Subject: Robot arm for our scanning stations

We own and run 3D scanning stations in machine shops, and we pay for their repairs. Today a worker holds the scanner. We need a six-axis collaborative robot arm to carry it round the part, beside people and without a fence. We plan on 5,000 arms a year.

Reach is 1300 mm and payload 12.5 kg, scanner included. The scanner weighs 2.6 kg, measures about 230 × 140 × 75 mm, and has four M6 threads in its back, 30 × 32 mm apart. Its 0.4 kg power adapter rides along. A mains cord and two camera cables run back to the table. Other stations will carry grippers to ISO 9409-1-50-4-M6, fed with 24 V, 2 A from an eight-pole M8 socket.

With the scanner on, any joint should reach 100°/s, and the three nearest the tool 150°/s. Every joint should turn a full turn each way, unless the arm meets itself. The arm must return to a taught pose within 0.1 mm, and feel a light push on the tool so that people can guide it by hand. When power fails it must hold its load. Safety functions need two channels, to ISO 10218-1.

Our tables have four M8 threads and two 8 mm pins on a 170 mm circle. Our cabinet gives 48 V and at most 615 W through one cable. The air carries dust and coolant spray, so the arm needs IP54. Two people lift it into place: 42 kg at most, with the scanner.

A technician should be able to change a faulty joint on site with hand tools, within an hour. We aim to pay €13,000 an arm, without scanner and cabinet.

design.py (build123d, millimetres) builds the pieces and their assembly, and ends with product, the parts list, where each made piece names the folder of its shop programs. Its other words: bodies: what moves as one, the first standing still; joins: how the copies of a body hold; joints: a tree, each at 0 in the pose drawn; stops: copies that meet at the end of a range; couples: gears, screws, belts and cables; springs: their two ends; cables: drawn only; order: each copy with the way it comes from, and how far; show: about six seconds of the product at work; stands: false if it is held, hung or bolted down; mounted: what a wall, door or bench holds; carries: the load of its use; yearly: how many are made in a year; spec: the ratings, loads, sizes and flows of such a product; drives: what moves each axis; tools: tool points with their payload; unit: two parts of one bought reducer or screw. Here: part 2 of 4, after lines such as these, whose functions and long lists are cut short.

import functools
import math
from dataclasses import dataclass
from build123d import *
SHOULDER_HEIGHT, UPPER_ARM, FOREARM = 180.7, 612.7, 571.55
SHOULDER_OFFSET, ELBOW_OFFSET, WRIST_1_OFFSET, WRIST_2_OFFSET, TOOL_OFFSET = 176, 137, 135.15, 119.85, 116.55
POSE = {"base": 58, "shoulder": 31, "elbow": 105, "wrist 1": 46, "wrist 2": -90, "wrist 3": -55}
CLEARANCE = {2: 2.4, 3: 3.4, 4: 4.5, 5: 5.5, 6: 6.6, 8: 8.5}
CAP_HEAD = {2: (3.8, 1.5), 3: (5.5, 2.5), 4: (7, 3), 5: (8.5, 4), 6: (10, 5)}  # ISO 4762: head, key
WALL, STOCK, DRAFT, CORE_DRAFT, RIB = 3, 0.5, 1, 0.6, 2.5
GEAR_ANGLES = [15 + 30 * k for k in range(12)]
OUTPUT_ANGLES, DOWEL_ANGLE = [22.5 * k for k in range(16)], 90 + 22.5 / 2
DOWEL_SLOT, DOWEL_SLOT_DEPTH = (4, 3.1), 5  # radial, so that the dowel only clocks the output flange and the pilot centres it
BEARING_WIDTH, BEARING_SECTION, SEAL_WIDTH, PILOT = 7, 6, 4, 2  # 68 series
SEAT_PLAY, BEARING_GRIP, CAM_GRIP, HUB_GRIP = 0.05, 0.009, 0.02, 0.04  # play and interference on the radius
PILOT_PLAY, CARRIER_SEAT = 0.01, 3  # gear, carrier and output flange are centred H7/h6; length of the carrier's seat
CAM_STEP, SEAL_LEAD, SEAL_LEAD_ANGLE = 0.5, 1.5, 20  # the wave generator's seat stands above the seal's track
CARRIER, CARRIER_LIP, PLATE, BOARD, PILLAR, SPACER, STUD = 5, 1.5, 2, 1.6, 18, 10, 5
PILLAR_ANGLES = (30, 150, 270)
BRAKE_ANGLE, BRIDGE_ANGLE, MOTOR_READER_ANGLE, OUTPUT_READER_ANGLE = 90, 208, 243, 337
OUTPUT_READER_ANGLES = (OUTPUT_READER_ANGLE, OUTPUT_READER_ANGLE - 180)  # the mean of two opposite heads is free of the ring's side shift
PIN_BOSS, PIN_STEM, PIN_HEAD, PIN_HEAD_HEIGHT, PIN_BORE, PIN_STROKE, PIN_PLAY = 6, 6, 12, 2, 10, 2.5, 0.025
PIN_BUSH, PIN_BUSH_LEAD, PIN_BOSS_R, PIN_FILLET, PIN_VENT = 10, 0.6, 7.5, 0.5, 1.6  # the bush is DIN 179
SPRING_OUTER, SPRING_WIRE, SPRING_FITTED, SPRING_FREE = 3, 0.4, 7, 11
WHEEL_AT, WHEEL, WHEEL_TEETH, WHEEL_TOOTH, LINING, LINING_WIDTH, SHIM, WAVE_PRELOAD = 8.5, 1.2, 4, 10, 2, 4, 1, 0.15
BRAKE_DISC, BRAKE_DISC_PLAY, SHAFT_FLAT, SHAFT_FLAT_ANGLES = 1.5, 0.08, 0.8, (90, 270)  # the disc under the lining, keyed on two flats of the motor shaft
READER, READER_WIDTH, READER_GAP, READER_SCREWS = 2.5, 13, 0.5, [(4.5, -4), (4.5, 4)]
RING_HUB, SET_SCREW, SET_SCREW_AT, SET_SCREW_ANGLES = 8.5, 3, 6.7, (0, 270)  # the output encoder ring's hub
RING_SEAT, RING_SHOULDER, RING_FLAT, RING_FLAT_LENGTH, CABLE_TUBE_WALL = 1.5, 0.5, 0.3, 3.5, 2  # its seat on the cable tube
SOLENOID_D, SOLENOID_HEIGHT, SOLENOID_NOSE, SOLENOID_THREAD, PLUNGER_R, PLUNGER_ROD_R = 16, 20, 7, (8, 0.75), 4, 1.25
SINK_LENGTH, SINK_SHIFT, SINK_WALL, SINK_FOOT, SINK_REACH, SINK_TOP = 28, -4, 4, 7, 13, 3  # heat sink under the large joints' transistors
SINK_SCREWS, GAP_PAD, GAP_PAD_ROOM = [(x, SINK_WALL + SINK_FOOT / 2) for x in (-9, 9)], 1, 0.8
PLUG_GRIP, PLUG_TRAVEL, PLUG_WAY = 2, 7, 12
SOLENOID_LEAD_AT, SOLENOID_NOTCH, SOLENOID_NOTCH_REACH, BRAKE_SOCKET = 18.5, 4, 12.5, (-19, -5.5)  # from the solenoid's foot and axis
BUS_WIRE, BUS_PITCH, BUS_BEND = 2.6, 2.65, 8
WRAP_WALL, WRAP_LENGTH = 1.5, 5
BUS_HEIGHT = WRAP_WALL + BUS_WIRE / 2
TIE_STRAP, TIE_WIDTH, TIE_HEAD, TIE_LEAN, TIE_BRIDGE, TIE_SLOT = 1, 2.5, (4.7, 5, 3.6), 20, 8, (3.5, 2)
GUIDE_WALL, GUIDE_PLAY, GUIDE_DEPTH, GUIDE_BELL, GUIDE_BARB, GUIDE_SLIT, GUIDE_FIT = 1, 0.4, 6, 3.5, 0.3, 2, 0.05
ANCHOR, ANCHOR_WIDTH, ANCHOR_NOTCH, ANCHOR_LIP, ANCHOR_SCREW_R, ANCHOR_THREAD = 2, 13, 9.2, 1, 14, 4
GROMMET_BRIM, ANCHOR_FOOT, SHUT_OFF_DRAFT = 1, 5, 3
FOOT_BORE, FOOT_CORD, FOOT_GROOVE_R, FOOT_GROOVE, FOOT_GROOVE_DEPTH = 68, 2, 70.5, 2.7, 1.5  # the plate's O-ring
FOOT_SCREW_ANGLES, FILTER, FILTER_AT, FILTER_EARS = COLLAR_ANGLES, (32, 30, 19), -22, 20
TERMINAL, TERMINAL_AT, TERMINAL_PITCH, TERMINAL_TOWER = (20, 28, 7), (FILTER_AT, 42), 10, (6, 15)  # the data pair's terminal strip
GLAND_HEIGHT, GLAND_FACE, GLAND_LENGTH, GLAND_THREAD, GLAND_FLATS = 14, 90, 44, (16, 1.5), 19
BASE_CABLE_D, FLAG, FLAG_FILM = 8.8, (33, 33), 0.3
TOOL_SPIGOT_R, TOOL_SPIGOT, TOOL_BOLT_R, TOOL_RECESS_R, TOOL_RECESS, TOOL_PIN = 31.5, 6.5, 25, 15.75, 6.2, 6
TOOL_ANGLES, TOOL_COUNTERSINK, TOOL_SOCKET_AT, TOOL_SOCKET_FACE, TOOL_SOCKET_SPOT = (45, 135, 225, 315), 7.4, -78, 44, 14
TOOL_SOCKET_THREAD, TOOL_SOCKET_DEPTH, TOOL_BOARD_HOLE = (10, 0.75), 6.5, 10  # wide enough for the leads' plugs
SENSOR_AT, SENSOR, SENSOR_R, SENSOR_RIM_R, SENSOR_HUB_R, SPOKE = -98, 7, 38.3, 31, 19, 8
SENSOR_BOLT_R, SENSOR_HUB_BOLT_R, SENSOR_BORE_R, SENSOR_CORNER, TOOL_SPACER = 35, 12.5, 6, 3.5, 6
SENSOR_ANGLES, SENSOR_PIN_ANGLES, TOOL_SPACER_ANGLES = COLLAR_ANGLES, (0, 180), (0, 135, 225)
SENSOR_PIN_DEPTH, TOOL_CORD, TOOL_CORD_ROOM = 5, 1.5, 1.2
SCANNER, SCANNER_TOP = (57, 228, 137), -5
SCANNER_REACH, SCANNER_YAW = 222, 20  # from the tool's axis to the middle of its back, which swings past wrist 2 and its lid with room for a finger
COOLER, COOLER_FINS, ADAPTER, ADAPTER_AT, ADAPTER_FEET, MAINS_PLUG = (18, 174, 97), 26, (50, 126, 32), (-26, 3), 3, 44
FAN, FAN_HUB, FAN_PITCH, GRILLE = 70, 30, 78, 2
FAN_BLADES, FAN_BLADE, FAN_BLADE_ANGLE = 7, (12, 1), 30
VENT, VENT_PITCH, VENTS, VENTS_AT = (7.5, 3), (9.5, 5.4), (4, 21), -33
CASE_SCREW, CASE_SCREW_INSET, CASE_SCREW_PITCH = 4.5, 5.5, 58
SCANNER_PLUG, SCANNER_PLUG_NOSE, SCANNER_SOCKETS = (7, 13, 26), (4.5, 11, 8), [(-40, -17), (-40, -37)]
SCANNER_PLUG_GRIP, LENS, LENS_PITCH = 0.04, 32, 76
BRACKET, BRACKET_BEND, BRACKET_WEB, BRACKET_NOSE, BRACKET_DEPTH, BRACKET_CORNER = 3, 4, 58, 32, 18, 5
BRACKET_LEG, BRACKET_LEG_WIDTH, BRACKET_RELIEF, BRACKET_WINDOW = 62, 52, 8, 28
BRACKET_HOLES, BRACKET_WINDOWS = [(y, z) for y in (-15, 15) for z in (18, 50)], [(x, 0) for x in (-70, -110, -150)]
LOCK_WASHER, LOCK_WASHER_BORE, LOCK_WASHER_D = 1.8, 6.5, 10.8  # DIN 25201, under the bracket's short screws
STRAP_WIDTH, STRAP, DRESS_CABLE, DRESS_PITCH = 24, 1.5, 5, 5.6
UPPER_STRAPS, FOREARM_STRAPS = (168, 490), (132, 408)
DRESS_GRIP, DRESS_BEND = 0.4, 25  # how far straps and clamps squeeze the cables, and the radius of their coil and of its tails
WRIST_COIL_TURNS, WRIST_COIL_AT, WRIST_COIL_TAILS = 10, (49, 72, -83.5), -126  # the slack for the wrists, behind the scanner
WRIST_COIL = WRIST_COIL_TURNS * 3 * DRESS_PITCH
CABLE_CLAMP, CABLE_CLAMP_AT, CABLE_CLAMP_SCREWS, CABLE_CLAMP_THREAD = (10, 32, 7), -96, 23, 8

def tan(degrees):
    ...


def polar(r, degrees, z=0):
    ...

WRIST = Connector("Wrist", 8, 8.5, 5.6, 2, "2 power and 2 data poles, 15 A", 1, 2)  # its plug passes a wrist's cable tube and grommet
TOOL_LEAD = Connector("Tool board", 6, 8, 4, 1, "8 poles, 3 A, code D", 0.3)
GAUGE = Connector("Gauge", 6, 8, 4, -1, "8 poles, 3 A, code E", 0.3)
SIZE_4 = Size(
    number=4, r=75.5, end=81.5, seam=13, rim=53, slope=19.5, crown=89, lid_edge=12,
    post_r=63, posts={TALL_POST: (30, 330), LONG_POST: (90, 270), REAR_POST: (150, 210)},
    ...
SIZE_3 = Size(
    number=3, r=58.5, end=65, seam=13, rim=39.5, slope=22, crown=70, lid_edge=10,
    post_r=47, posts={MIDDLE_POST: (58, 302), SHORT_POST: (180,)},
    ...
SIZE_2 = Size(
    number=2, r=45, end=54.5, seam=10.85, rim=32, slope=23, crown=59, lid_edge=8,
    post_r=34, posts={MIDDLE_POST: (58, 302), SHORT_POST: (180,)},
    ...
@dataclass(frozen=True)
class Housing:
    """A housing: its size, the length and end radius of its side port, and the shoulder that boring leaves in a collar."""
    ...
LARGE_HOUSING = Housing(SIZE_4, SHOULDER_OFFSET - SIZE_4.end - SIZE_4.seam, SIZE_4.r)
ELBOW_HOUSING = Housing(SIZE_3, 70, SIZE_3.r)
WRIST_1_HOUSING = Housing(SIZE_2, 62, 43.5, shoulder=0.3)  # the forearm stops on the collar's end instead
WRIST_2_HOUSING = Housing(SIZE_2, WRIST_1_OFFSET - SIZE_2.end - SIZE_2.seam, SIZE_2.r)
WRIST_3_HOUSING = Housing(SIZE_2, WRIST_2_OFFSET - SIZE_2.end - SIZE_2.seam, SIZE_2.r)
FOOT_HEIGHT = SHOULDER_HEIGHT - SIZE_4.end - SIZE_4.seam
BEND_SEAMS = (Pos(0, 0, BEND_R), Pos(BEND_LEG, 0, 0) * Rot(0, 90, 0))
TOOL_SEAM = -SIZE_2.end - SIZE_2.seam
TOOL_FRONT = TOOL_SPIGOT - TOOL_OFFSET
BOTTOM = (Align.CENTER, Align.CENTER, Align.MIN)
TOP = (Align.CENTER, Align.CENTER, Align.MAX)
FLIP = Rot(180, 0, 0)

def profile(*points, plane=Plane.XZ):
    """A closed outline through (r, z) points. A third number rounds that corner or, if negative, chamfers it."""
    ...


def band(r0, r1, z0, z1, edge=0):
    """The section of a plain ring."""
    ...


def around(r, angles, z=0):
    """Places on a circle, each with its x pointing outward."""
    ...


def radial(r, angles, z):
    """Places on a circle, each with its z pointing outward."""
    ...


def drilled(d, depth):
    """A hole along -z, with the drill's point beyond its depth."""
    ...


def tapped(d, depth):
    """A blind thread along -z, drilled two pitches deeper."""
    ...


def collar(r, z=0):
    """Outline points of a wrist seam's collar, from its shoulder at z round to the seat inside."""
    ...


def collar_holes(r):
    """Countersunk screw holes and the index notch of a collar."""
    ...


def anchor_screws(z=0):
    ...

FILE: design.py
def make_motor_shaft(s):
    """The seal's track is induction hardened to 56 HRC and plunge ground. The wave generator passes over it without touching."""
    journal, shoulder, top = s.shaft_r + BEARING_GRIP, s.z_front + BEARING_WIDTH, s.z_deck + PILLAR - 0.5  # bearing seats m5, as the shaft is hollow
    cam, hub, track, (clip, groove) = s.cam_r + CAM_GRIP, s.hub_r + HUB_GRIP, s.z_cam + s.cam_height, s.circlip
    with BuildPart() as shaft:
        revolve(profile(
            (s.bore_r, s.z_front), (journal, s.z_front, -0.5), (journal, shoulder), (s.shaft_r + 1.5, shoulder), (s.shaft_r + 1.5, shoulder + 1),
            (s.cam_r + 1.5, shoulder + 1, -0.3), (s.cam_r + 1.5, s.z_cam), (cam, s.z_cam), (cam, track), (s.track_r, track + SEAL_LEAD),
            (s.track_r, s.z_hub - SEAL_LEAD), (s.track_r - SEAL_LEAD * tan(SEAL_LEAD_ANGLE), s.z_hub), (hub, s.z_hub), (hub, s.z_rear, -0.3),
            (journal, s.z_rear), (journal, s.z_clip), (groove, s.z_clip), (groove, s.z_clip + clip + 0.1), (journal, s.z_clip + clip + 0.1),
            (journal, top, -0.4), (s.bore_r, top),
        ))
        with Locations(around(s.flat_r, SHAFT_FLAT_ANGLES, s.z_flats)):
            Box(2 * SHAFT_FLAT, s.shaft_r, PILLAR, align=(Align.MIN, Align.CENTER, Align.MIN), mode=Mode.SUBTRACT)
    return shaft.part


def make_rotor_hub(s):
    seat, shoulder, top = s.rotor_r - SEAT_PLAY, s.z_stack - 1.5, s.z_stack + s.stack + 1.5
    bore = [(s.hub_r, top, -0.3)]
    if s.rotor_r - s.hub_r > 8:
        bore = [(seat - 4, top, -0.5), (seat - 4, s.z_hub + 12, 1), (s.hub_r, s.z_hub + 12, -0.3)]
    with BuildPart() as hub:
        revolve(profile((s.hub_r, s.z_hub, -0.4), (s.rotor_r + 1, s.z_hub, -0.3), (s.rotor_r + 1, shoulder), (seat, shoulder), (seat, top, -0.5), *bore))
    return hub.part


def make_cable_tube(s):
    """It brings the output's angle to the encoder's ring. Its shoulder sets the ring's gap, and its flats the ring's zero."""
    shoulder = s.z_plate + RING_SEAT
    with BuildPart() as tube:
        revolve(profile(
            (s.tube_bore_r, s.z_tube), (s.tube_body_r, s.z_tube, -0.3), (s.tube_body_r, shoulder), (s.tube_r, shoulder),
            (s.tube_r, s.z_tube_end, -0.2), (s.tube_bore_r, s.z_tube_end, -0.5),
        ))
        with Locations(around(s.tube_r, SET_SCREW_ANGLES, s.z_tube_end)):
            Box(2 * RING_FLAT, s.tube_r, RING_FLAT_LENGTH, align=TOP, mode=Mode.SUBTRACT)
    return tube.part


def guide_outside(guide):
    """Outline points of a lead guide from its brim down: seat, barb and sleeve."""
    seat, sleeve, under = guide.seat_r - GUIDE_FIT, guide.tube_bore_r - GUIDE_PLAY, -BOARD - GUIDE_FIT
    return [
        (guide.brim_r, GUIDE_WALL), (guide.brim_r, 0), (seat, 0), (seat, under), (guide.seat_r + GUIDE_BARB, under),
        (seat - GUIDE_BARB, under - GUIDE_WALL), (sleeve, under - GUIDE_WALL), (sleeve, -GUIDE_DEPTH),
    ]


def make_lead_guide(guide):
    """A bell mouth that snaps into the board and reaches into the turning tube without touching it. The wires are pressed in through its slit."""
    bore = guide.tube_bore_r - GUIDE_PLAY - GUIDE_WALL
    with BuildPart() as piece:
        revolve(profile((bore, -GUIDE_DEPTH), (bore + (GUIDE_DEPTH + GUIDE_WALL) * tan(CORE_DRAFT), GUIDE_WALL, GUIDE_BELL), *guide_outside(guide)))
        with BuildSketch(Plane.XY.offset(-GUIDE_DEPTH)):
            Rectangle(2 * guide.brim_r, GUIDE_SLIT, align=(Align.MIN, Align.CENTER))
        extrude(amount=GUIDE_DEPTH + GUIDE_WALL, taper=-CORE_DRAFT, mode=Mode.SUBTRACT)
    return piece.part


def anchor_notch():
    """The room for the lead and its wrap, up to the anchor's lip."""
    with BuildPart() as notch:
        with BuildSketch():
            Rectangle(1.5 * ANCHOR_WIDTH, ANCHOR_NOTCH)
        extrude(amount=ANCHOR + WRAP_LENGTH, taper=SHUT_OFF_DRAFT)
        split(bisect_by=Plane((BUS_HEIGHT, 0, 0), z_dir=(1, 0, tan(CORE_DRAFT))), keep=Keep.BOTTOM)
    return notch.part


def make_lead_anchor():
    """A bar on two feet across the output flange's grommet. The lead is tied to its finger, on the joint's axis."""
    screws = [place.position for place in anchor_screws()]
    with BuildPart() as anchor:
        with BuildSketch():
            RectangleRounded(ANCHOR_WIDTH, 2 * ANCHOR_SCREW_R + 7, 4)
        extrude(amount=ANCHOR)
        with Locations(screws):
            Cylinder(ANCHOR_FOOT / 2, GROMMET_BRIM, align=TOP)
            Hole(CLEARANCE[2] / 2)
        with BuildSketch():
            with Locations((BUS_HEIGHT + BOARD, 0)):
                Rectangle(BOARD + ANCHOR_LIP, TIE_BRIDGE, align=(Align.MAX, Align.CENTER))
        extrude(amount=ANCHOR + WRAP_LENGTH + ANCHOR_LIP, taper=CORE_DRAFT)
        add(anchor_notch(), mode=Mode.SUBTRACT)
    return anchor.part


def reader_place(s, angle, z):
    return around(s.ring_r, [angle], z)[0]


def reader_screws(s, angle, z):
    return [reader_place(s, angle, z) * Pos(x, y) for x, y in READER_SCREWS]


def sink_place(s):
    """The inner lower edge of a heat sink, just outside the star wheel."""
    return Rot(0, 0, BRIDGE_ANGLE) * Pos(SINK_SHIFT, s.pin_r - 0.5, s.z_deck)


def sink_screws(s, z=0):
    return [sink_place(s) * Pos(x, y, z) for x, y in SINK_SCREWS if s.clamped]


def carrier_threads(s):
    """The M3 threads for pillars, lid posts and heat sink."""
    return around(s.pillar_r, PILLAR_ANGLES, s.z_deck) + around(s.post_r, s.post_angles, s.z_deck) + sink_screws(s)


def carrier_boss(s):
    """The boss that holds the brake pin's bush."""
    return Solid.make_cone(PIN_BOSS_R + 0.3, PIN_BOSS_R, PIN_BOSS, Plane(polar(s.pin_r, BRAKE_ANGLE, s.z_deck)))


def carrier_ways(s):
    """Cast notches in the carrier: one that the bus and its plug pass, and one into which the motor's leads are laid from the side."""
    with BuildPart() as ways:
        with BuildSketch(Plane.XY.offset(s.z_carrier - 1)):
            with Locations((s.r, 0)):
                RectangleRounded(2 * PLUG_WAY, s.window, 3)
            with Locations(around(s.r, [s.lead_angle])):
                RectangleRounded(2 * (s.r - s.coil_r + 2.5), 4 * s.wire + 1, 2)
        extrude(amount=CARRIER + 2, taper=-4)
    return ways.part


def make_carrier(s):
    """The rear bearing is bonded into a seat H6, turned with the rim. The brake pin's bore is vented through its floor."""
    rim, seat, lip = s.carrier_r - PILOT_PLAY, s.bearing_r + PILOT_PLAY, s.z_deck - CARRIER_LIP
    with BuildPart() as carrier:
        revolve(profile(
            (seat, s.z_rear, -0.5), (s.bearing_r + 4, s.z_rear, -0.5), (s.bearing_r + 4, s.z_carrier, 1), (rim, s.z_carrier, -0.5),
            (rim, s.z_carrier + PILOT), (rim - 0.3, s.z_carrier + PILOT + 0.3), (rim - 0.3, s.z_deck), (s.bearing_r - 2, s.z_deck), (s.bearing_r - 2, lip), (seat, lip),
        ))
        add(carrier_boss(s))
        add(carrier_ways(s), mode=Mode.SUBTRACT)
        with Locations(around(s.pin_r, [BRAKE_ANGLE], s.z_pin)):
            Cylinder(PIN_BUSH / 2 - 0.1, PIN_BORE, align=TOP, mode=Mode.SUBTRACT)
            Cylinder(PIN_BUSH / 2, PIN_BORE - PIN_BUSH_LEAD, align=TOP, mode=Mode.SUBTRACT)
            Hole(PIN_VENT / 2)
        with Locations(around(s.bolt_r, s.carrier_angles, s.z_deck)):
            Hole(CLEARANCE[3] / 2)
        with Locations(carrier_threads(s)):
            Hole(1.5)
        with Locations(reader_screws(s, MOTOR_READER_ANGLE, s.z_deck)):
            Hole(1)
    return carrier.part


def make_star_wheel(s):
    """Its square teeth pass just inside the solenoid's rod, and meet the pin's head nearly head on."""
    tip, root = s.pin_r - PLUNGER_ROD_R - 0.75, s.pin_r - PIN_HEAD / 2 - 1
    with BuildPart() as wheel:
        with BuildSketch() as star:
            with PolarLocations(root, WHEEL_TEETH, BRAKE_ANGLE + 180 / WHEEL_TEETH):
                Rectangle(PIN_HEAD, WHEEL_TOOTH)
            Circle(root)
            Circle(tip, mode=Mode.INTERSECT)
            fillet([v for v in star.vertices() if abs(v.Y) > 1], 1.2)
            Circle(s.shaft_r + 0.1, mode=Mode.SUBTRACT)
        extrude(amount=WHEEL)
    return wheel.part


def make_brake_disc(s):
    """It carries the lining and takes the braking torque to the shaft's flats, past the encoder's ring."""
    with BuildPart() as disc:
        with BuildSketch():
            Circle(s.ring_r)
        extrude(amount=BRAKE_DISC)
        with BuildSketch():
            Circle(s.shaft_r + BRAKE_DISC_PLAY)
            Rectangle(2 * s.ring_r, 2 * (s.flat_r + BRAKE_DISC_PLAY), mode=Mode.INTERSECT)
        extrude(amount=BRAKE_DISC, mode=Mode.SUBTRACT)
    return disc.part


def make_brake_pin():
    stem, foot, seat = PIN_STEM / 2 - PIN_PLAY, 0.5 - PIN_BORE, SPRING_FITTED - PIN_BORE
    pocket = SPRING_OUTER / 2 + 0.1
    with BuildPart() as pin:
        revolve(profile(
            (0, seat), (pocket, seat), (pocket, foot), (stem, foot, -0.3), (stem, 0, PIN_FILLET), (PIN_HEAD / 2, 0), (PIN_HEAD / 2, PIN_HEAD_HEIGHT), (0, PIN_HEAD_HEIGHT),
        ))
    return pin.part


def make_brake_spring():
    with BuildPart() as spring:
        revolve(band(SPRING_OUTER / 2 - SPRING_WIRE, SPRING_OUTER / 2, 0, SPRING_FITTED))
    return spring.part


SINK_HEIGHT = PILLAR + PLATE + SPACER - GAP_PAD_ROOM
SINK_SECTION = [
    (0, 0), (SINK_WALL + SINK_FOOT, 0), (SINK_WALL + SINK_FOOT, SINK_WALL), (SINK_WALL, SINK_WALL), (SINK_WALL, SINK_HEIGHT),
    (-SINK_REACH, SINK_HEIGHT), (-SINK_REACH, SINK_HEIGHT - SINK_TOP), (0, SINK_HEIGHT - SINK_TOP),
]


def make_heat_sink():
    """It leads the bridge's heat from under the board to the carrier, and so to the housing."""
    with BuildPart() as sink:
        extrude(profile(*SINK_SECTION, plane=Plane.YZ), SINK_LENGTH / 2, both=True)
        with Locations(SINK_SCREWS):
            Hole(CLEARANCE[3] / 2)
    return sink.part


def plate_threads(s, z=0):
    return [place for angle in OUTPUT_READER_ANGLES for place in reader_screws(s, angle, z)]


def make_encoder_plate(s):
    with BuildPart() as plate:
        with BuildSketch() as outline:
            Circle(s.ring_r + 1)
            arms = [(a, s.pillar_r, 10) for a in PILLAR_ANGLES] + [(BRAKE_ANGLE, s.pin_r, SOLENOID_D + 1)] + [(a, s.ring_r + 2, 18) for a in OUTPUT_READER_ANGLES]
            for angle, reach, width in arms:
                with Locations(around(reach / 2, [angle])):
                    SlotCenterToCenter(reach, width)
            fillet([v for v in outline.vertices() if abs(v.Y) > 0.1 and abs(math.hypot(v.X, v.Y) - s.ring_r - 1) < 0.01], 2)
            Circle(s.tube_body_r + 1, mode=Mode.SUBTRACT)
            with Locations(around(s.pillar_r, PILLAR_ANGLES)):
                Circle(1.6, mode=Mode.SUBTRACT)
            with Locations(around(s.pin_r, [BRAKE_ANGLE])):
                Circle(SOLENOID_THREAD[0] / 2 + 0.1, mode=Mode.SUBTRACT)
            with Locations(plate_threads(s)):
                Circle(1, mode=Mode.SUBTRACT)
        extrude(amount=PLATE)
    return plate.part


def make_drive_board(s):
    with BuildPart() as board:
        with BuildSketch() as outline:
            Circle(s.board_r)
            with Locations(around(s.post_r + 10, s.post_angles)):
                SlotCenterToCenter(20, 8, mode=Mode.SUBTRACT)
            if s.clamped:
                with Locations(around(s.pin_r, [BRAKE_ANGLE])):
                    Circle(SOLENOID_D / 2 + 0.5, mode=Mode.SUBTRACT)
            else:
                with Locations(around(s.pin_r + 10, [BRAKE_ANGLE])):
                    SlotCenterToCenter(20, SOLENOID_D + 1, mode=Mode.SUBTRACT)
            with Locations((s.r, 0)):
                RectangleRounded(2 * PLUG_WAY, s.window, 1.5, mode=Mode.SUBTRACT)
            with Locations((-SOLENOID_NOTCH_REACH / 2, s.pin_r)):
                SlotOverall(SOLENOID_NOTCH_REACH, SOLENOID_NOTCH, mode=Mode.SUBTRACT)  # the solenoid's lead passes here as the board is lowered
            Circle(s.guide.seat_r, mode=Mode.SUBTRACT)
            with Locations(board_ties(s)):
                with GridLocations(0, TIE_BRIDGE + TIE_SLOT[1], 1, 2):
                    RectangleRounded(*TIE_SLOT, 0.5, mode=Mode.SUBTRACT)
            with Locations(around(s.pillar_r, PILLAR_ANGLES)):
                Circle(1.6, mode=Mode.SUBTRACT)
            for name, place in sockets(s).items():
                for x, y, hole in power_pins(s.connectors[name]):
                    with Locations(place * Pos(x, y)):
                        Circle(hole / 2, mode=Mode.SUBTRACT)
        extrude(outline.sketch, BOARD)
    return board.part


def power_pins(kind):
    """Place and hole of each of a socket's heavy pins."""
    pitch = kind.width / (kind.heavy + 0.2)
    return [(-0.7 * kind.length, pitch * (k - (kind.heavy - 1) / 2), kind.height / 4) for k in range(kind.heavy)]


def board_ties(s):
    """Where the bus is tied to a drive board: beside the guide, and before it turns down to the port."""
    return [Pos(-s.guide.tie_r, 0), Pos(s.run_r - BUS_BEND - WRAP_LENGTH / 2, 0)]


def sockets(s):
    """Where the mouth of each socket lies on a drive board; the lead leaves along x."""
    mouth, (bore, port) = s.run_r - 3.5 * s.wire - PLUG_GRIP, (tie * Pos(-WRAP_LENGTH / 2 - PLUG_GRIP, 0) for tie in board_ties(s))
    return {
        "bore": bore,
        "port": port,
        "motor": around(mouth, [s.lead_angle])[0],
        "motor encoder": around(s.board_r - 4, [MOTOR_READER_ANGLE])[0],
        "output encoder": around(s.board_r - 4, [s.output_socket_angle])[0],
        "brake": Pos(0, s.pin_r) * Pos(BRAKE_SOCKET) * Rot(0, 0, 180),
    }


# Tool end, in the coordinates of wrist 3's output

TOOL_SOCKET_PLACE = radial(TOOL_SOCKET_FACE, [180], TOOL_SOCKET_AT)[0]
TOOL_BOARD_AT = SENSOR_AT + SENSOR + TOOL_SPACER
TOOL_SOCKETS = {WRIST: Pos(-10, 0), TOOL_LEAD: Pos(-14, 17) * Rot(0, 0, 180), GAUGE: Pos(0, -13) * Rot(0, 0, 90)}

def make_tool_body():
    r, bore = SIZE_2.r, TOOL_SPIGOT_R + 0.3
    with BuildPart() as body:
        revolve(profile(
            (bore, TOOL_FRONT, -0.5), (r, TOOL_FRONT, -2.5), (r, TOOL_SEAM, -0.3), *collar(r, TOOL_SEAM),
            (SENSOR_R, TOOL_SEAM), (SENSOR_R, SENSOR_AT), (bore, SENSOR_AT, -0.3),
        ))
        with Locations((0, 0, TOOL_SEAM)):
            add(collar_holes(r), mode=Mode.SUBTRACT)
        with Locations(around(SENSOR_BOLT_R, SENSOR_ANGLES, SENSOR_AT)):
            add(tapped(3, 6), mode=Mode.SUBTRACT)
        with Locations(TOOL_SOCKET_PLACE):
            Box(TOOL_SOCKET_SPOT, 30, 2, align=BOTTOM, mode=Mode.SUBTRACT)
            Cylinder(TOOL_SOCKET_THREAD[0] / 2, 8, align=TOP, mode=Mode.SUBTRACT)
    return body.part


TOOL_GROOVE = (TOOL_SPIGOT_R - 0.9, TOOL_FRONT + 3, TOOL_FRONT + 5)  # radius, from, to


def make_tool_flange():
    face, r, (groove, low, high) = -TOOL_OFFSET, TOOL_SPIGOT_R, TOOL_GROOVE
    with BuildPart() as flange:
        revolve(profile(
            (0, face + TOOL_RECESS), (TOOL_RECESS_R, face + TOOL_RECESS), (TOOL_RECESS_R, face, -0.5), (r, face, -0.8),
            (r, low), (groove, low), (groove, high), (r, high), (r, SENSOR_AT - 1, -0.8), (SENSOR_HUB_R - 1, SENSOR_AT - 1), (SENSOR_HUB_R - 1, SENSOR_AT),
            (SENSOR_BORE_R - 0.02, SENSOR_AT), (SENSOR_BORE_R - 0.02, SENSOR_AT + PILOT, -0.4), (0, SENSOR_AT + PILOT),
        ))
        with Locations([place * FLIP for place in around(TOOL_BOLT_R, TOOL_ANGLES, face)]):
            add(tapped(6, 9), mode=Mode.SUBTRACT)
            Cone(0, TOOL_COUNTERSINK / 2, TOOL_COUNTERSINK / 2, align=TOP, mode=Mode.SUBTRACT)
        with Locations(Pos(-TOOL_BOLT_R, 0, face) * FLIP):
            add(drilled(TOOL_PIN, 7), mode=Mode.SUBTRACT)
        with Locations(around(SENSOR_HUB_BOLT_R, TOOL_ANGLES, SENSOR_AT)):
            add(tapped(5, 8.3), mode=Mode.SUBTRACT)
        with Locations(around(SENSOR_HUB_BOLT_R, SENSOR_PIN_ANGLES, SENSOR_AT)):
            add(drilled(TOOL_PIN, SENSOR_PIN_DEPTH), mode=Mode.SUBTRACT)
    return flange.part


def sensor_windows():
    """The four windows that leave the sensor's spokes."""
    with BuildSketch() as windows:
        Circle(SENSOR_RIM_R)
        Circle(SENSOR_HUB_R, mode=Mode.SUBTRACT)
        Rectangle(2 * SENSOR_R, SPOKE, mode=Mode.SUBTRACT)
        Rectangle(SPOKE, 2 * SENSOR_R, mode=Mode.SUBTRACT)
        fillet(windows.vertices(), SENSOR_CORNER)
    return windows.sketch


def make_force_sensor():
    with BuildPart() as sensor:
        revolve(band(SENSOR_BORE_R, SENSOR_R - 0.03, 0, SENSOR, 0.5))
        extrude(sensor_windows(), SENSOR, mode=Mode.SUBTRACT)
        with Locations(around(SENSOR_BOLT_R, SENSOR_ANGLES)):
            Hole(CLEARANCE[3] / 2)
        with Locations(around(SENSOR_HUB_BOLT_R, TOOL_ANGLES)):
            Hole(CLEARANCE[5] / 2)
        with Locations(around(SENSOR_HUB_BOLT_R, SENSOR_PIN_ANGLES)):
            Hole(TOOL_PIN / 2 + 0.015)
        with Locations(around(SENSOR_BOLT_R - 1, TOOL_SPACER_ANGLES)):
            Hole(1.5)
    return sensor.part


def make_tool_board():
    with BuildPart() as board:
        with BuildSketch():
            Circle(SENSOR_R - 0.4)
            Circle(TOOL_BOARD_HOLE / 2, mode=Mode.SUBTRACT)
            for x, y, hole in power_pins(WRIST):
                with Locations(TOOL_SOCKETS[WRIST] * Pos(x, y)):
                    Circle(hole / 2, mode=Mode.SUBTRACT)
            with Locations(around(SENSOR_BOLT_R - 1, TOOL_SPACER_ANGLES)):
                Circle(1.6, mode=Mode.SUBTRACT)
        extrude(amount=BOARD)
    return board.part


SCANNER_BACK = Pos(-SCANNER_REACH, 0, 0) * Rot(0, 0, SCANNER_YAW)


def bracket_side(side):
    """One edge of the bracket's flat web: the nose, the end of that side's flange, and the foot of the leg."""
    y, foot = side * BRACKET_WEB / 2, (SCANNER_BACK * Pos(BRACKET + BRACKET_BEND, side * BRACKET_LEG_WIDTH / 2)).position
    return [(BRACKET_NOSE, y), (foot.X + BRACKET_RELIEF, y), (foot.X, foot.Y)]


def bracket_fold(height):
    """The section of a fold that rises from the web's edge at the origin, away from +x."""
    outer = BRACKET + BRACKET_BEND
    with BuildSketch(Plane.XZ) as fold:
        with Locations((0, outer)):
            Circle(outer)
            Circle(BRACKET_BEND, mode=Mode.SUBTRACT)
            Rectangle(outer, outer, align=(Align.MAX, Align.MAX), mode=Mode.INTERSECT)
        with Locations((-outer, outer)):
            Rectangle(BRACKET, height - outer, align=(Align.MIN, Align.MIN))
    return fold.sketch


def make_scanner_bracket():
    """A channel under the tool flange, whose end is folded up against the scanner's back."""
    with BuildPart() as bracket:
        extrude(profile(*bracket_side(1), *bracket_side(-1)[::-1], plane=Plane.XY), BRACKET, dir=(0, 0, -1))
        for side in (-1, 1):
            end, y = bracket_side(side)[1]
            extrude(Pos(end, y, 0) * Rot(0, 0, -90 * side) * FLIP * bracket_fold(BRACKET_DEPTH), BRACKET_NOSE - end, dir=(1, 0, 0))
        extrude(SCANNER_BACK * Pos(BRACKET + BRACKET_BEND, 0, -BRACKET) * bracket_fold(BRACKET_LEG + BRACKET), BRACKET_LEG_WIDTH / 2, both=True)
        levels = bracket.edges().filter_by(lambda edge: math.isclose(edge.length, BRACKET)).group_by(Axis.Z)
        fillet(levels[0] + levels[-1], BRACKET_CORNER)
        with Locations(around(TOOL_BOLT_R, TOOL_ANGLES)):
            Hole(CLEARANCE[6] / 2)
        with Locations((-TOOL_BOLT_R, 0)):
            Hole(TOOL_PIN / 2 + 0.15)
        with Locations(BRACKET_WINDOWS):
            Hole(BRACKET_WINDOW / 2)
        with Locations([SCANNER_BACK * Pos(0, y, z) * Rot(0, 90, 0) for y, z in BRACKET_HOLES]):
            Hole(CLEARANCE[6] / 2)
    return bracket.part


# Bought units: strain wave gear, motor, bearings, seals, encoders


def rollers(s):
    """Height and half diagonal of the crossed rollers' track."""
    return s.z_race + s.race_height / 2 + 0.5, s.race_height / 6


def make_output_bearing(s):
    bore, (z, half) = s.spline_r + 0.3, rollers(s)
    with BuildPart() as ring:
        revolve(profile(
            (s.spline_r + 3, s.z_race), (s.gear_r - 0.01, s.z_race, -0.3), (s.gear_r - 0.01, s.z_gear - 3), (bore, s.z_gear - 3),
            (bore, z + half + 0.25), (s.spline_r - half + 0.05, z), (bore, z - half - 0.25), (bore, s.z_race + SEAL_WIDTH), (s.spline_r + 3, s.z_race + SEAL_WIDTH),
        ))
        with Locations(around(s.bolt_r, GEAR_ANGLES, s.z_gear)):
            Hole(CLEARANCE[s.screw] / 2)
    return ring.part


def make_circular_spline(s):
    floor, teeth, top, (z, half) = s.z_front + BEARING_WIDTH, s.z_cam + s.cam_height, s.z_gear - 4, rollers(s)
    with BuildPart() as spline:
        revolve(profile(
            (s.bearing_r, s.z_output, -0.5), (s.spline_r, s.z_output, -0.8), (s.spline_r, z - half), (s.spline_r - half, z), (s.spline_r, z + half), (s.spline_r, top),
            (s.pitch_r + 2, top), (s.pitch_r + 2, teeth), (s.pitch_r + 0.4, teeth), (s.pitch_r + 0.4, floor), (s.bearing_r, floor),
        ))
        with Locations(around(s.output_r, OUTPUT_ANGLES, s.z_output)):
            Cylinder(s.screw / 2, s.output_screw - s.flange + 2, align=BOTTOM, mode=Mode.SUBTRACT)
        with BuildSketch(*around(s.output_r, [DOWEL_ANGLE], s.z_output)):
            SlotOverall(*DOWEL_SLOT)
        extrude(amount=DOWEL_SLOT_DEPTH, mode=Mode.SUBTRACT)
    return spline.part


def make_flexspline(s):
    inside, teeth, brim = s.pitch_r - 0.7, s.z_cam + s.cam_height, s.spline_r + 1
    with BuildPart() as hat:
        revolve(profile(
            (inside, s.z_cam - 1), (s.pitch_r + 0.3, s.z_cam - 1), (s.pitch_r + 0.3, teeth), (inside + 0.5, teeth + 1), (inside + 0.5, s.z_gear - 2), (brim, s.z_gear - 2),
            (brim, s.z_gear - 3), (s.gear_r - 0.01, s.z_gear - 3), (s.gear_r - 0.01, s.z_gear, -0.6), (brim, s.z_gear), (brim, s.z_gear - 1.5), (inside, s.z_gear - 1.5),
        ))
        with Locations(around(s.bolt_r, GEAR_ANGLES, s.z_gear)):
            Hole(CLEARANCE[s.screw] / 2)
    return hat.part


def make_wave_generator(s):
    outside, low, high, balls = s.pitch_r - 0.8, s.z_cam, s.z_cam + s.cam_height, s.cam_height / 3
    with BuildPart() as cam:
        revolve(band(s.cam_r, outside, low, high, 0.4))
        for z in (low, high):
            revolve(band(outside - 1.2 - balls, outside - 1.2, z - 1, z + 1), mode=Mode.SUBTRACT)  # between the flexible bearing's rings
    return cam.part


def make_lip_seal(shaft_r, seat_r):
    with BuildPart() as seal:
        revolve(profile(
            (seat_r - 1, 0), (seat_r, 0), (seat_r, SEAL_WIDTH, -0.4), (shaft_r + 0.6, SEAL_WIDTH), (shaft_r, 1.2), (shaft_r, 0.8),
            (shaft_r + 1, 0.5), (shaft_r + 1.3, SEAL_WIDTH - 1), (seat_r - 1, SEAL_WIDTH - 1),
        ))
    return seal.part


def make_bearing_inner(s):
    with BuildPart() as ring:
        revolve(profile((s.shaft_r, 0, -0.3), (s.shaft_r + 1.9, 0), (s.shaft_r + 1.9, BEARING_WIDTH), (s.shaft_r, BEARING_WIDTH, -0.3)))
    return ring.part


def make_bearing_outer(s):
    with BuildPart() as ring:
        revolve(profile((s.shaft_r + 1.95, 0), (s.bearing_r, 0, -0.3), (s.bearing_r, BEARING_WIDTH, -0.3), (s.shaft_r + 1.95, BEARING_WIDTH)))
    return ring.part


def make_stator(s):
    with BuildPart() as stack:
        revolve(profile((s.gap_r, 0), (s.stator_r, 0, -0.4), (s.stator_r, s.stack), (s.gap_r, s.stack)))
        with PolarLocations(s.gap_r, s.slots):
            Box(2.4, 1.2, s.stack, align=BOTTOM, mode=Mode.SUBTRACT)
    return stack.part


def make_windings(s):
    with BuildPart() as windings:
        for low, tip in ((-s.overhang, -s.overhang), (s.stack, s.stack + s.overhang)):
            revolve(band(s.gap_r + 1.3, s.stator_r - 2.6, low, low + s.overhang))
            with Locations(around(s.coil_r, [s.lead_angle + 360 * (k + 0.5) / s.slots for k in range(s.slots)], tip)):
                Box(s.stator_r - s.gap_r, 1, 1.5 * s.overhang, mode=Mode.SUBTRACT)
    return windings.part


def make_rotor(s):
    outside = s.gap_r - 0.6
    with BuildPart() as rotor:
        revolve(profile((s.rotor_r, -1.5, -0.4), (outside, -1.5), (outside, s.stack + 1.5), (s.rotor_r, s.stack + 1.5)))
        with PolarLocations(outside, s.poles):
            Box(outside - s.rotor_r, 0.5, 3 * s.stack, mode=Mode.SUBTRACT)
    return rotor.part


def make_motor_encoder_ring(s):
    """A steel disc on a hub, with the magnet track underneath. The brake disc lies on its back."""
    low, high, bore, hub = READER + READER_GAP, s.z_disc - s.z_deck, s.shaft_r + 0.03, s.shaft_r + 1.7
    with BuildPart() as ring:
        revolve(profile((bore, -CARRIER_LIP, -0.3), (hub, -CARRIER_LIP), (hub, low), (s.ring_r, low), (s.ring_r, high), (bore, high)))
    return ring.part


def set_screws(s):
    return radial(s.tube_r + SET_SCREW, SET_SCREW_ANGLES, SET_SCREW_AT)


def make_output_encoder_ring(s):
    """Two set screws hold its hub on the cable tube, so that it comes off for work on brake and gear."""
    low, bore, hub = READER + READER_GAP, s.tube_r + PILOT_PLAY, s.tube_r + SET_SCREW
    with BuildPart() as ring:
        revolve(profile((bore, RING_SEAT, -0.1), (bore + 2, RING_SEAT), (bore + 2, low), (s.ring_r, low), (s.ring_r, low + 2), (hub, low + 2), (hub, RING_HUB), (bore, RING_HUB)))
        with Locations(set_screws(s)):
            Cylinder(1, SET_SCREW + 1, align=TOP, mode=Mode.SUBTRACT)
    return ring.part


def make_brake_bush():
    seat, lead = PIN_BUSH / 2 + 0.01, PIN_BUSH / 2 - 0.15
    with BuildPart() as bush:
        revolve(profile((PIN_STEM / 2, 0), (lead, 0), (lead, PIN_BUSH_LEAD), (seat, 2 * PIN_BUSH_LEAD), (seat, PIN_BORE), (PIN_STEM / 2, PIN_BORE, -PIN_FILLET)))
    return bush.part


def make_gap_pad():
    with BuildPart() as pad:
        with Locations((0, (SINK_WALL - SINK_REACH) / 2)):
            Box(SINK_LENGTH, SINK_WALL + SINK_REACH, GAP_PAD, align=TOP)
    return pad.part


def make_read_head():
    with BuildPart() as head:
        with BuildSketch():
            with Locations((1.5, 0)):
                RectangleRounded(12, READER_WIDTH, 1.5)
            with Locations(READER_SCREWS):
                Circle(1.1, mode=Mode.SUBTRACT)
        extrude(amount=READER)
    return head.part


def make_tube_bush(s):
    bore, seat = s.tube_body_r + 0.03, s.tube_body_r + 1
    with BuildPart() as bush:
        revolve(profile((bore, -PLATE), (seat, -PLATE, -0.3), (seat, 0), (seat + 2, 0), (seat + 2, 1), (bore, 1)))
    return bush.part


def make_grommet(s):
    seat, under = s.tube_bore_r + 0.2, s.z_under
    with BuildPart() as grommet:
        revolve(profile((seat - 0.7, s.z_anchor, 0.6), (seat + 1.5, s.z_anchor, 0.6), (seat + 1.5, under), (seat, under), (seat, under + 5, -0.4), (seat - 0.7, under + 5)))
    return grommet.part


def make_lead_wrap():
    """Self-fusing tape round the bus's three wires, which run along x above the face that they are tied to."""
    with BuildPart() as wrap:
        with BuildSketch(Plane.YZ):
            with Locations((0, BUS_HEIGHT)):
                SlotCenterToCenter(2 * BUS_PITCH, 2 * BUS_HEIGHT)
                SlotCenterToCenter(2 * BUS_PITCH, BUS_WIRE, mode=Mode.SUBTRACT)
        extrude(amount=WRAP_LENGTH / 2, both=True)
    return wrap.part


def make_cable_tie():
    """Drawn tight round a wrap and the bridge or finger under it, and cut off at its head."""
    top, low = 2 * BUS_HEIGHT, TIE_BRIDGE / 2
    high = low + (top + BOARD) * tan(TIE_LEAN)
    held = profile((-low, -BOARD), (low, -BOARD), (high, top, BUS_HEIGHT), (-high, top, BUS_HEIGHT), plane=Plane.XY)
    with BuildPart() as tie:
        with BuildSketch(Plane.YZ):
            add(held)
            offset(amount=TIE_STRAP)
            add(held, mode=Mode.SUBTRACT)
        extrude(amount=TIE_WIDTH / 2, both=True)
        with Locations((0, 0, top)):
            Box(*TIE_HEAD, align=BOTTOM)
    return tie.part


def make_wave_washer(wave):
    """Three waves, drawn a little into what they press on."""
    middle = (wave.height - wave.strip) / 2
    heights = [(a, middle + (middle + WAVE_PRELOAD) * math.cos(math.radians(3 * a))) for a in range(0, 360, 10)]
    rims = [Edge.make_spline([polar(d / 2, a, z) for a, z in heights], periodic=True) for d in (wave.inner, wave.outer)]
    with BuildPart() as washer:
        extrude(Face.make_surface_from_curves(*rims), wave.strip, dir=(0, 0, 1))
    return washer.part


def make_lining(s):
    with BuildPart() as lining:
        revolve(band(s.ring_r - LINING_WIDTH, s.ring_r, 0, LINING))
    return lining.part


def make_shim(s):
    """DIN 988. Its thickness is picked to set the clutch's slip torque."""
    with BuildPart() as shim:
        revolve(band(s.shaft_r + 0.05, s.clutch.outer / 2, 0, SHIM))
    return shim.part


def make_circlip(s):
    thickness, groove = s.circlip
    with BuildPart() as clip:
        with BuildSketch():
            with Locations((-0.5, 0)):
                Circle(groove + 2.4)
            with Locations((groove + 2, 0)):
                RectangleRounded(5, 9, 1.5)
            Circle(groove, mode=Mode.SUBTRACT)
            with Locations((groove + 2, 0)):
                Rectangle(8, 1, mode=Mode.SUBTRACT)
            with Locations((groove + 2.3, 2.4), (groove + 2.3, -2.4)):
                Circle(1, mode=Mode.SUBTRACT)
        extrude(amount=thickness)
    return clip.part


def make_solenoid():
    r, nose, top, bore, guide = SOLENOID_D / 2, SOLENOID_THREAD[0] / 2, SOLENOID_HEIGHT, PLUNGER_R + 0.05, PLUNGER_ROD_R + 0.05
    with BuildPart() as frame:
        revolve(profile((guide, -SOLENOID_NOSE), (nose, -SOLENOID_NOSE, -0.4), (nose, 0), (r, 0), (r, top, -0.5), (0, top), (0, top - 1.5), (bore, top - 1.5), (bore, 3), (guide, 3)))
        Hole(PIN_VENT / 2)
    return frame.part


def make_solenoid_plunger():
    tip, top = PIN_BOSS + PIN_HEAD_HEIGHT - PILLAR - PLATE, SOLENOID_HEIGHT - 1.5 - PIN_STROKE
    with BuildPart() as plunger:
        revolve(profile((0, tip), (PLUNGER_ROD_R, tip), (PLUNGER_ROD_R, 3.3), (PLUNGER_R, 3.3), (PLUNGER_R, top), (0, top)))
    return plunger.part


def plug_section(kind):
    """A plug's outline with its key rib, seen along the lead."""
    with BuildSketch(Plane.YZ) as outline:
        with Locations((0, kind.height / 2)):
            Rectangle(kind.width - 1.6, kind.height - 1.6)
        with Locations((kind.key, kind.height - 0.8)):
            Rectangle(1, 0.8)
    return outline.sketch


def make_socket(kind):
    with BuildPart() as socket:
        Box(kind.length, kind.width, kind.height, align=(Align.MAX, Align.CENTER, Align.MIN))
        extrude(plug_section(kind), -0.6 * kind.length, mode=Mode.SUBTRACT)
    return socket.part


def make_plug(kind):
    with BuildPart() as plug:
        with Locations((0, 0, kind.height / 2)):
            Box(PLUG_GRIP, kind.width, kind.height - 0.6, align=(Align.MIN, Align.CENTER, Align.CENTER))
        extrude(plug_section(kind), -0.6 * kind.length)
    return plug.part


def make_line_filter():
    with BuildPart() as box:
        with BuildSketch():
            SlotCenterToCenter(2 * FILTER_EARS, 9, rotation=90)
            with Locations((0, FILTER_EARS), (0, -FILTER_EARS)):
                Circle(CLEARANCE[3] / 2, mode=Mode.SUBTRACT)
        extrude(amount=3)
        Box(*FILTER, align=BOTTOM)
    return box.part


def make_data_terminal():
    """Three poles along x, for the pair and its screen, each with two screws in shrouds."""
    (length, _, height), (d, top) = TERMINAL, TERMINAL_TOWER
    with BuildPart() as strip:
        Box(*TERMINAL, align=BOTTOM)
        with Locations((0, 0, top)), GridLocations(TERMINAL_PITCH, TERMINAL_PITCH, 2, 3):
            Cylinder(d / 2, top, align=TOP)
            Cylinder(d / 2 - 0.8, 4, align=TOP, mode=Mode.SUBTRACT)
        with GridLocations(0, TERMINAL_PITCH, 1, 2):
            Hole(CLEARANCE[3] / 2)
        with BuildSketch(Plane.YZ.offset(-length / 2), Plane.YZ.offset(length / 2)):
            with Locations((0, height / 2)), GridLocations(TERMINAL_PITCH, 0, 3, 1):
                Circle(1.7)
        extrude(amount=1, both=True, mode=Mode.SUBTRACT)
    return strip.part


def make_foot_seal():
    with BuildPart() as seal:
        Torus(FOOT_GROOVE_R - (FOOT_GROOVE - FOOT_CORD) / 2, FOOT_CORD / 2)
    return seal.part


def make_strain_gauges():
    with BuildPart() as foil:
        with BuildSketch():
            Circle(SENSOR_BORE_R + 2)
            Rectangle(2 * SENSOR_RIM_R - 4, SPOKE - 3)
            Rectangle(SPOKE - 3, 2 * SENSOR_RIM_R - 4)
            Circle(SENSOR_BORE_R, mode=Mode.SUBTRACT)
        extrude(amount=0.4)
    return foil.part


def make_tool_seal():
    with BuildPart() as seal:
        Torus(TOOL_GROOVE[0] + TOOL_CORD_ROOM / 2, TOOL_CORD / 2)
    return seal.part


# Bought fittings on the outside


def make_gland():
    with BuildPart() as gland:
        revolve(profile((4.5, -8), (GLAND_THREAD[0] / 2, -8, -0.8), (GLAND_THREAD[0] / 2, 4), (9, 4), (9, 16, 2), (6.5, 16), (5.5, GLAND_LENGTH), (4.5, GLAND_LENGTH)))
        with BuildSketch(Plane.XY, Plane.XY.offset(8)):  # the hexagons of body and cap nut
            RegularPolygon(GLAND_FLATS / 2, 6, major_radius=False)
            Circle(4.5, mode=Mode.SUBTRACT)
        extrude(amount=5)
        for z in range(20, GLAND_LENGTH, 5):
            revolve(band(5.1, 7, z, z + 1.5), mode=Mode.SUBTRACT)
    return gland.part


def make_cable_flag():
    """A label folded round the base cable and stuck to itself, standing up toward +x."""
    width, height = FLAG
    with BuildPart() as flag:
        with BuildSketch():
            Circle(BASE_CABLE_D / 2 + FLAG_FILM)
            Rectangle(height, 2 * FLAG_FILM, align=(Align.MIN, Align.CENTER))
            Circle(BASE_CABLE_D / 2, mode=Mode.SUBTRACT)
        extrude(amount=width)
    return flag.part


def make_tool_socket():
    """M8, eight poles, IEC 61076-2-104."""
    r, back = TOOL_SOCKET_THREAD[0] / 2, -TOOL_SOCKET_DEPTH
    with BuildPart() as socket:
        revolve(profile((0, back), (r, back, -0.4), (r, 0), (r + 1, 0), (r + 1, 2.5, -0.5), (4, 2.5), (4, 10, -0.5), (3, 10), (3, 5), (0, 5)))
        with Locations((0, 0, 5), *around(1.9, [360 * k / 7 for k in range(7)], 5)):
            Cylinder(0.3, 4, align=BOTTOM)
    return socket.part


def make_strap(tube_r):
    """A hook-and-loop strap, with a loop toward +x that grips three cables."""
    with BuildPart() as strap:
        with BuildSketch():
            Circle(tube_r + STRAP)
            with Locations((tube_r + STRAP + DRESS_PITCH / 2, 0)):
                SlotCenterToCenter(2 * DRESS_PITCH, DRESS_PITCH + 2 * STRAP - 0.4, rotation=90)
                SlotCenterToCenter(2 * DRESS_PITCH, DRESS_CABLE - DRESS_GRIP, rotation=90, mode=Mode.SUBTRACT)
            Circle(tube_r, mode=Mode.SUBTRACT)
        extrude(amount=STRAP_WIDTH / 2, both=True)
    return strap.part


def make_cable_clamp():
    """A strain relief bar over three cables, which run along x."""
    width, _, height = CABLE_CLAMP
    with BuildPart() as clamp:
        Box(*CABLE_CLAMP, align=BOTTOM)
        fillet(clamp.edges().filter_by(Axis.Z), 3)
        Box(width, 3 * DRESS_PITCH, DRESS_CABLE - DRESS_GRIP, align=BOTTOM, mode=Mode.SUBTRACT)
        fillet(clamp.edges().filter_by(Axis.Y).group_by(Axis.Z)[1], 1.5)
        with Locations((0, 0, height)), GridLocations(0, CABLE_CLAMP_SCREWS, 1, 2):
            Hole(CLEARANCE[3] / 2)
    return clamp.part


WRIST_COIL_ENDS = (WRIST_COIL_AT[1] - WRIST_COIL, WRIST_COIL_AT[1])
CABLE_CLAMP_PLACES = [Pos(0, y, CABLE_CLAMP_AT) * Rot(0, 90, 0) for y in WRIST_COIL_ENDS]
CABLE_CLAMP_THREADS = [(0, y + side * CABLE_CLAMP_SCREWS / 2, CABLE_CLAMP_AT) for y in WRIST_COIL_ENDS for side in (-1, 1)]
SCANNER_THREADS = [(0, y, z - TOOL_OFFSET - SCANNER_TOP) for y, z in BRACKET_HOLES]
SCANNER_PLUG_PLACES = [Pos(x, -SCANNER[1] / 2, z) * Rot(90, 0, 0) for x, z in SCANNER_SOCKETS]


def case_screws():
    """The heads on the scanner's front, top and ends."""
    (depth, length, height), inset = SCANNER, CASE_SCREW_INSET
    front = [Pos(-depth, side * (length / 2 - inset), (row * CASE_SCREW_PITCH - height) / 2) * Rot(0, -90, 0) for side in (-1, 1) for row in (-1, 1)]
    top = [Pos(inset - depth, k * 0.42 * length, 0) for k in (-1, 0, 1)]
    return front + top + [Pos(-inset, side * length / 2, 2 * inset - height) * Rot(-90 * side, 0, 0) for side in (-1, 1)]


def make_scanner():
    """Its origin is the middle of the top rear edge; the cooler faces -x and the optics look down."""
    (depth, length, height), (thick, wide, high) = SCANNER, COOLER
    with BuildPart() as scanner:
        Box(*SCANNER, align=(Align.MAX, Align.CENTER, Align.MAX))
        fillet(scanner.edges(), 2)
        with Locations((-depth - thick / 2, 0, -height / 2)):
            Box(*COOLER)
        with BuildSketch(Plane((-depth - thick, 0, -height / 2), x_dir=(0, 1, 0), z_dir=(1, 0, 0))):
            with GridLocations((wide - 18) / COOLER_FINS, high / 2 - 5, COOLER_FINS, 2):
                Rectangle(4, high / 2 - 10)
            with GridLocations(wide - 10, high - 8, 2, 2):
                Circle(2.5)
        extrude(amount=thick - 6, mode=Mode.SUBTRACT)
        with BuildSketch(Plane((-depth - thick + 4, 0, -height / 2), x_dir=(0, 1, 0), z_dir=(1, 0, 0))):
            with GridLocations(wide / 6.5, high, 5, 2):
                Rectangle(5, 6)
            with GridLocations(wide, high / 5, 2, 5):
                Rectangle(6, 5)
        extrude(amount=thick - 6, mode=Mode.SUBTRACT)
        fans, room = Plane((-depth - 6, 0, -height / 2), x_dir=(0, 1, 0), z_dir=(-1, 0, 0)), thick - 6 - GRILLE
        with Locations(fans), GridLocations(FAN_PITCH, 0, 2, 1):
            Cylinder(FAN / 2, room, align=BOTTOM, mode=Mode.SUBTRACT)
            Cylinder(FAN_HUB / 2, room - 1, align=BOTTOM)
            with Locations((0, 0, room / 2)), PolarLocations((FAN + FAN_HUB) / 4 - 2, FAN_BLADES):
                Box((FAN - FAN_HUB) / 2, *FAN_BLADE, rotation=(FAN_BLADE_ANGLE, 0, 0))
        for side in (-1, 1):
            with BuildSketch(Plane((VENTS_AT, side * length / 2, -height / 2), x_dir=(1, 0, 0), z_dir=(0, -side, 0))):
                with GridLocations(*VENT_PITCH, *VENTS):
                    Rectangle(*VENT)
            extrude(amount=3, mode=Mode.SUBTRACT)
        with Locations(case_screws()):
            Cone(CASE_SCREW / 2, CASE_SCREW / 2 - 0.7, 1, align=BOTTOM)
        with BuildSketch(*case_screws()):
            RegularPolygon(1, 6, major_radius=False)
        extrude(amount=1, both=True, mode=Mode.SUBTRACT)
        with Locations(SCANNER_PLUG_PLACES):
            Box(*SCANNER_PLUG_NOSE, align=TOP, mode=Mode.SUBTRACT)
        with Locations([(-depth / 2, y, -height) for y in (-LENS_PITCH, 0, LENS_PITCH)]):
            Cylinder(LENS / 2, 8, mode=Mode.SUBTRACT)  # two cameras and a projector
        with Locations([Pos(at) * Rot(0, 90, 0) for at in SCANNER_THREADS]):
            Cylinder(3, 10, align=TOP, mode=Mode.SUBTRACT)
        with Locations([Pos(at) * Rot(0, 90, 0) for at in CABLE_CLAMP_THREADS]):
            Cylinder(1.5, CABLE_CLAMP_THREAD, align=TOP, mode=Mode.SUBTRACT)
    return scanner.part


def make_scanner_plug():
    thick, wide, long = SCANNER_PLUG
    with BuildPart() as plug:
        Box(thick, wide, 0.7 * long, align=BOTTOM)
        fillet(plug.edges().filter_by(Axis.Z), 2)
        Cone(thick / 2 - 0.2, thick / 2 - 0.8, long, align=BOTTOM)
        Box(SCANNER_PLUG_NOSE[0] + SCANNER_PLUG_GRIP, *SCANNER_PLUG_NOSE[1:], align=TOP)
    return plug.part


def make_power_adapter():
    width, length, height = ADAPTER
    with BuildPart() as adapter:
        Box(*ADAPTER, align=BOTTOM)
        fillet(adapter.edges(), 3)
        with BuildSketch(Plane.XY.offset(height / 2)):
            Rectangle(width + 2, length + 2)
            RectangleRounded(width - 1.4, length - 1.4, 2.3, mode=Mode.SUBTRACT)
        extrude(amount=0.5, both=True, mode=Mode.SUBTRACT)
        with GridLocations(width - 18, length - 22, 2, 2):
            Box(10, 12, ADAPTER_FEET, align=TOP)
        with Locations(Pos(0, length / 2 - 1, height / 2) * Rot(-90, 0, 0)):
            Box(20, 14, 20, align=BOTTOM)  # mains plug with its ribbed sleeve
            Cone(6.5, 4, MAINS_PLUG + 1, align=BOTTOM)
            with Locations([(0, 0, z) for z in (26, 32, 38)]):
                Cylinder(6, 3)
    return adapter.part


# Fasteners


def make_cap_screw(d, length):
    head, key = CAP_HEAD[d]
    with BuildPart() as screw:
        revolve(profile((0, -length), (d / 2, -length, -0.12 * d), (d / 2, 0), (head / 2, 0), (head / 2, d, -0.1 * d), (0, d)))
        with BuildSketch(Plane.XY.offset(d)):
            RegularPolygon(key / 2, 6, major_radius=False)
        extrude(amount=-0.55 * d, mode=Mode.SUBTRACT)
    return screw.part


def make_button_screw(length):
    """ISO 7380 M3."""
    with BuildPart() as screw:
        revolve(profile((0, -length), (1.5, -length, -0.36), (1.5, 0), (2.85, 0), (2.85, 0.3), (2.1, 1.3, 1.5), (1.2, 1.65), (0, 1.65)))
        with BuildSketch(Plane.XY.offset(1.65)):
            RegularPolygon(1, 6, major_radius=False)
        extrude(amount=-1.1, mode=Mode.SUBTRACT)
    return screw.part


SEAM_SCREW, SEAM_SCREW_HEAD = 10, 7.5  # DIN 965 M4


def make_seam_screw():
    head = SEAM_SCREW_HEAD / 2
    with BuildPart() as screw:
        revolve(profile((0, -SEAM_SCREW), (2, -SEAM_SCREW, -0.4), (2, 2 - head), (head, 0), (0, 0)))
        with BuildSketch():
            RegularPolygon(1.9, 6)  # T20 recess
        extrude(amount=-1.4, mode=Mode.SUBTRACT)
    return screw.part


def make_set_screw():
    """ISO 4026 M2."""
    with BuildPart() as screw:
        revolve(profile((0, -SET_SCREW), (1, -SET_SCREW, -0.24), (1, 0), (0, 0)))
        with BuildSketch():
            RegularPolygon(0.45, 6, major_radius=False)
        extrude(amount=-1.2, mode=Mode.SUBTRACT)
    return screw.part


def make_solenoid_nut():
    """ISO 4035."""
    with BuildPart() as nut:
        with BuildSketch():
            RegularPolygon(6.5, 6, major_radius=False, rotation=30)
            Circle(SOLENOID_THREAD[0] / 2, mode=Mode.SUBTRACT)
        extrude(amount=4)
    return nut.part


def make_lock_washer():
    with BuildPart() as washer:
        revolve(band(LOCK_WASHER_BORE / 2, LOCK_WASHER_D / 2, 0, LOCK_WASHER))  # a glued pair of wedge-locking discs
    return washer.part


def make_dowel(d, length):
    with BuildPart() as pin:
        revolve(profile((0, 0), (d / 2, 0, -0.3), (d / 2, length, -0.3), (0, length)))
    return pin.part


def standoff_thread(length):
    return min(7, length - 0.5)


def make_standoff(length):
    with BuildPart() as standoff:
        with BuildSketch():
            RegularPolygon(2.5, 6, major_radius=False, rotation=30)
        extrude(amount=length)
        Cylinder(1.5, STUD, align=TOP)
        with Locations((0, 0, length)):
            Cylinder(1.5, standoff_thread(length), align=TOP, mode=Mode.SUBTRACT)
    return standoff.part


# The chain of joints, in the pose

LINKS = ["foot", "shoulder link", "upper arm", "forearm", "wrist 1 link", "wrist 2 link", "tool end"]

@dataclass
class Module:
    """A joint in the arm: where its housing and its output lie, and the links that they belong to."""

    name: str
    housing: Housing
    housing_copy: str
    frame: Location
    output: Location
    twist: float  # of the output against the housing
    sibling: int  # how many joints of its size come before it

    def __post_init__(self):
        self.size, self.index, self.port = self.housing.size, list(POSE).index(self.name), self.frame * self.housing.seam
        self.sense = -1 if self.index < 2 else 1  # base and shoulder stand on their outputs
        self.body, self.output_body = LINKS[self.index : self.index + 2][:: self.sense]

    def own(self, piece, count=1):
        """This joint's copies of a piece that joints of its size share."""
        return copies(f"Size {self.size.number} {piece}", count, self.sibling)

    def common(self, piece, count=1):
        """This joint's copies of a piece that all joints share."""
        return copies(piece, count, self.index)

    def counted(self, piece, count):
        """This joint's copies of a piece whose count depends on the joint's size."""
        before = sum(count(j.size) for j in JOINTS[: self.index])
        return copies(piece, before + count(self.size))[before:]

    def connectors(self, half):
        """This joint's sockets or plugs, in the order of the size's list."""
        kinds = dict.fromkeys(self.size.connectors.values())
        return [name for kind in kinds for name in self.counted(f"{kind.name} {half}", lambda s: list(s.connectors.values()).count(kind))]


def copies(piece, count, skip=0):
    return [f"{piece}-{skip * count + k + 1}" for k in range(count)]


def standing(name, sibling, output, angle):
    return Module(name, LARGE_HOUSING, f"Size 4 housing-{sibling + 1}", output * Rot(0, 0, angle), output, -angle, sibling)


def turning(name, housing, sibling, frame, angle):
    return Module(name, housing, f"{name.capitalize()} housing-1", frame, frame * Rot(0, 0, angle), angle, sibling)


BASE = standing("base", 0, Pos(0, 0, SHOULDER_HEIGHT), POSE["base"])
SHOULDER = standing("shoulder", 1, BASE.frame * Pos(SHOULDER_OFFSET, 0, 0) * Rot(0, 90, 0), POSE["shoulder"] - 180)
ELBOW = turning("elbow", ELBOW_HOUSING, 0, SHOULDER.frame * Pos(UPPER_ARM, 0, 0) * Rot(0, 0, 180), POSE["elbow"] - 180)
BEND = ELBOW.output * Pos(0, 0, -ELBOW_OFFSET)
WRIST_1 = turning("wrist 1", WRIST_1_HOUSING, 0, BEND * Pos(FOREARM, 0, 0) * Rot(0, 180, 0), POSE["wrist 1"] - 180)
WRIST_2 = turning("wrist 2", WRIST_2_HOUSING, 1, WRIST_1.output * Pos(0, 0, -WRIST_1_OFFSET) * Rot(0, -90, 0), POSE["wrist 2"])
WRIST_3 = turning("wrist 3", WRIST_3_HOUSING, 2, WRIST_2.output * Pos(0, 0, -WRIST_2_OFFSET) * Rot(0, -90, 0), POSE["wrist 3"])
JOINTS = [BASE, SHOULDER, ELBOW, WRIST_1, WRIST_2, WRIST_3]

TOOL = WRIST_3.output
TOOL_FACE, TOOL_BOARD_TOP = TOOL * Pos(0, 0, -TOOL_OFFSET), TOOL * Pos(0, 0, TOOL_BOARD_AT + BOARD)
SCANNER_PLACE = TOOL * SCANNER_BACK * Pos(0, 0, SCANNER_TOP)
ADAPTER_PLACE = SCANNER_PLACE * Pos(*ADAPTER_AT, ADAPTER_FEET)
TOOL_SCREW_SEATS = [TOOL_FACE * place * FLIP for place in around(TOOL_BOLT_R, TOOL_ANGLES, -BRACKET)]
SCANNER_SCREW_SEATS = [TOOL_FACE * SCANNER_BACK * Pos(BRACKET, y, z) * Rot(0, 90, 0) for y, z in BRACKET_HOLES]
UPPER_STRAP_PLACES = [SHOULDER.frame * Pos(x, 0, 0) * Rot(0, 90, 0) * Rot(0, 0, a) for x, a in zip(UPPER_STRAPS, (-100, -50))]
FOREARM_STRAP_PLACES = [BEND * Pos(x, 0, 0) * Rot(0, 90, 0) * Rot(0, 0, -105) for x in FOREARM_STRAPS]

# Each seam lies at the shoulder of the piece that has the teeth or the collar, with z toward the other piece
CLAMP_SEAMS = [(SIZE_4, Pos(0, 0, FOOT_HEIGHT)), (SIZE_4, BASE.port), (SIZE_4, SHOULDER.port), (SIZE_3, ELBOW.port), *[(SIZE_3, BEND * seam) for seam in BEND_SEAMS]]
SCREW_SEAMS = [(j.housing.port_r, j.port) for j in JOINTS[3:]] + [(SIZE_2.r, TOOL * Pos(0, 0, TOOL_SEAM))]
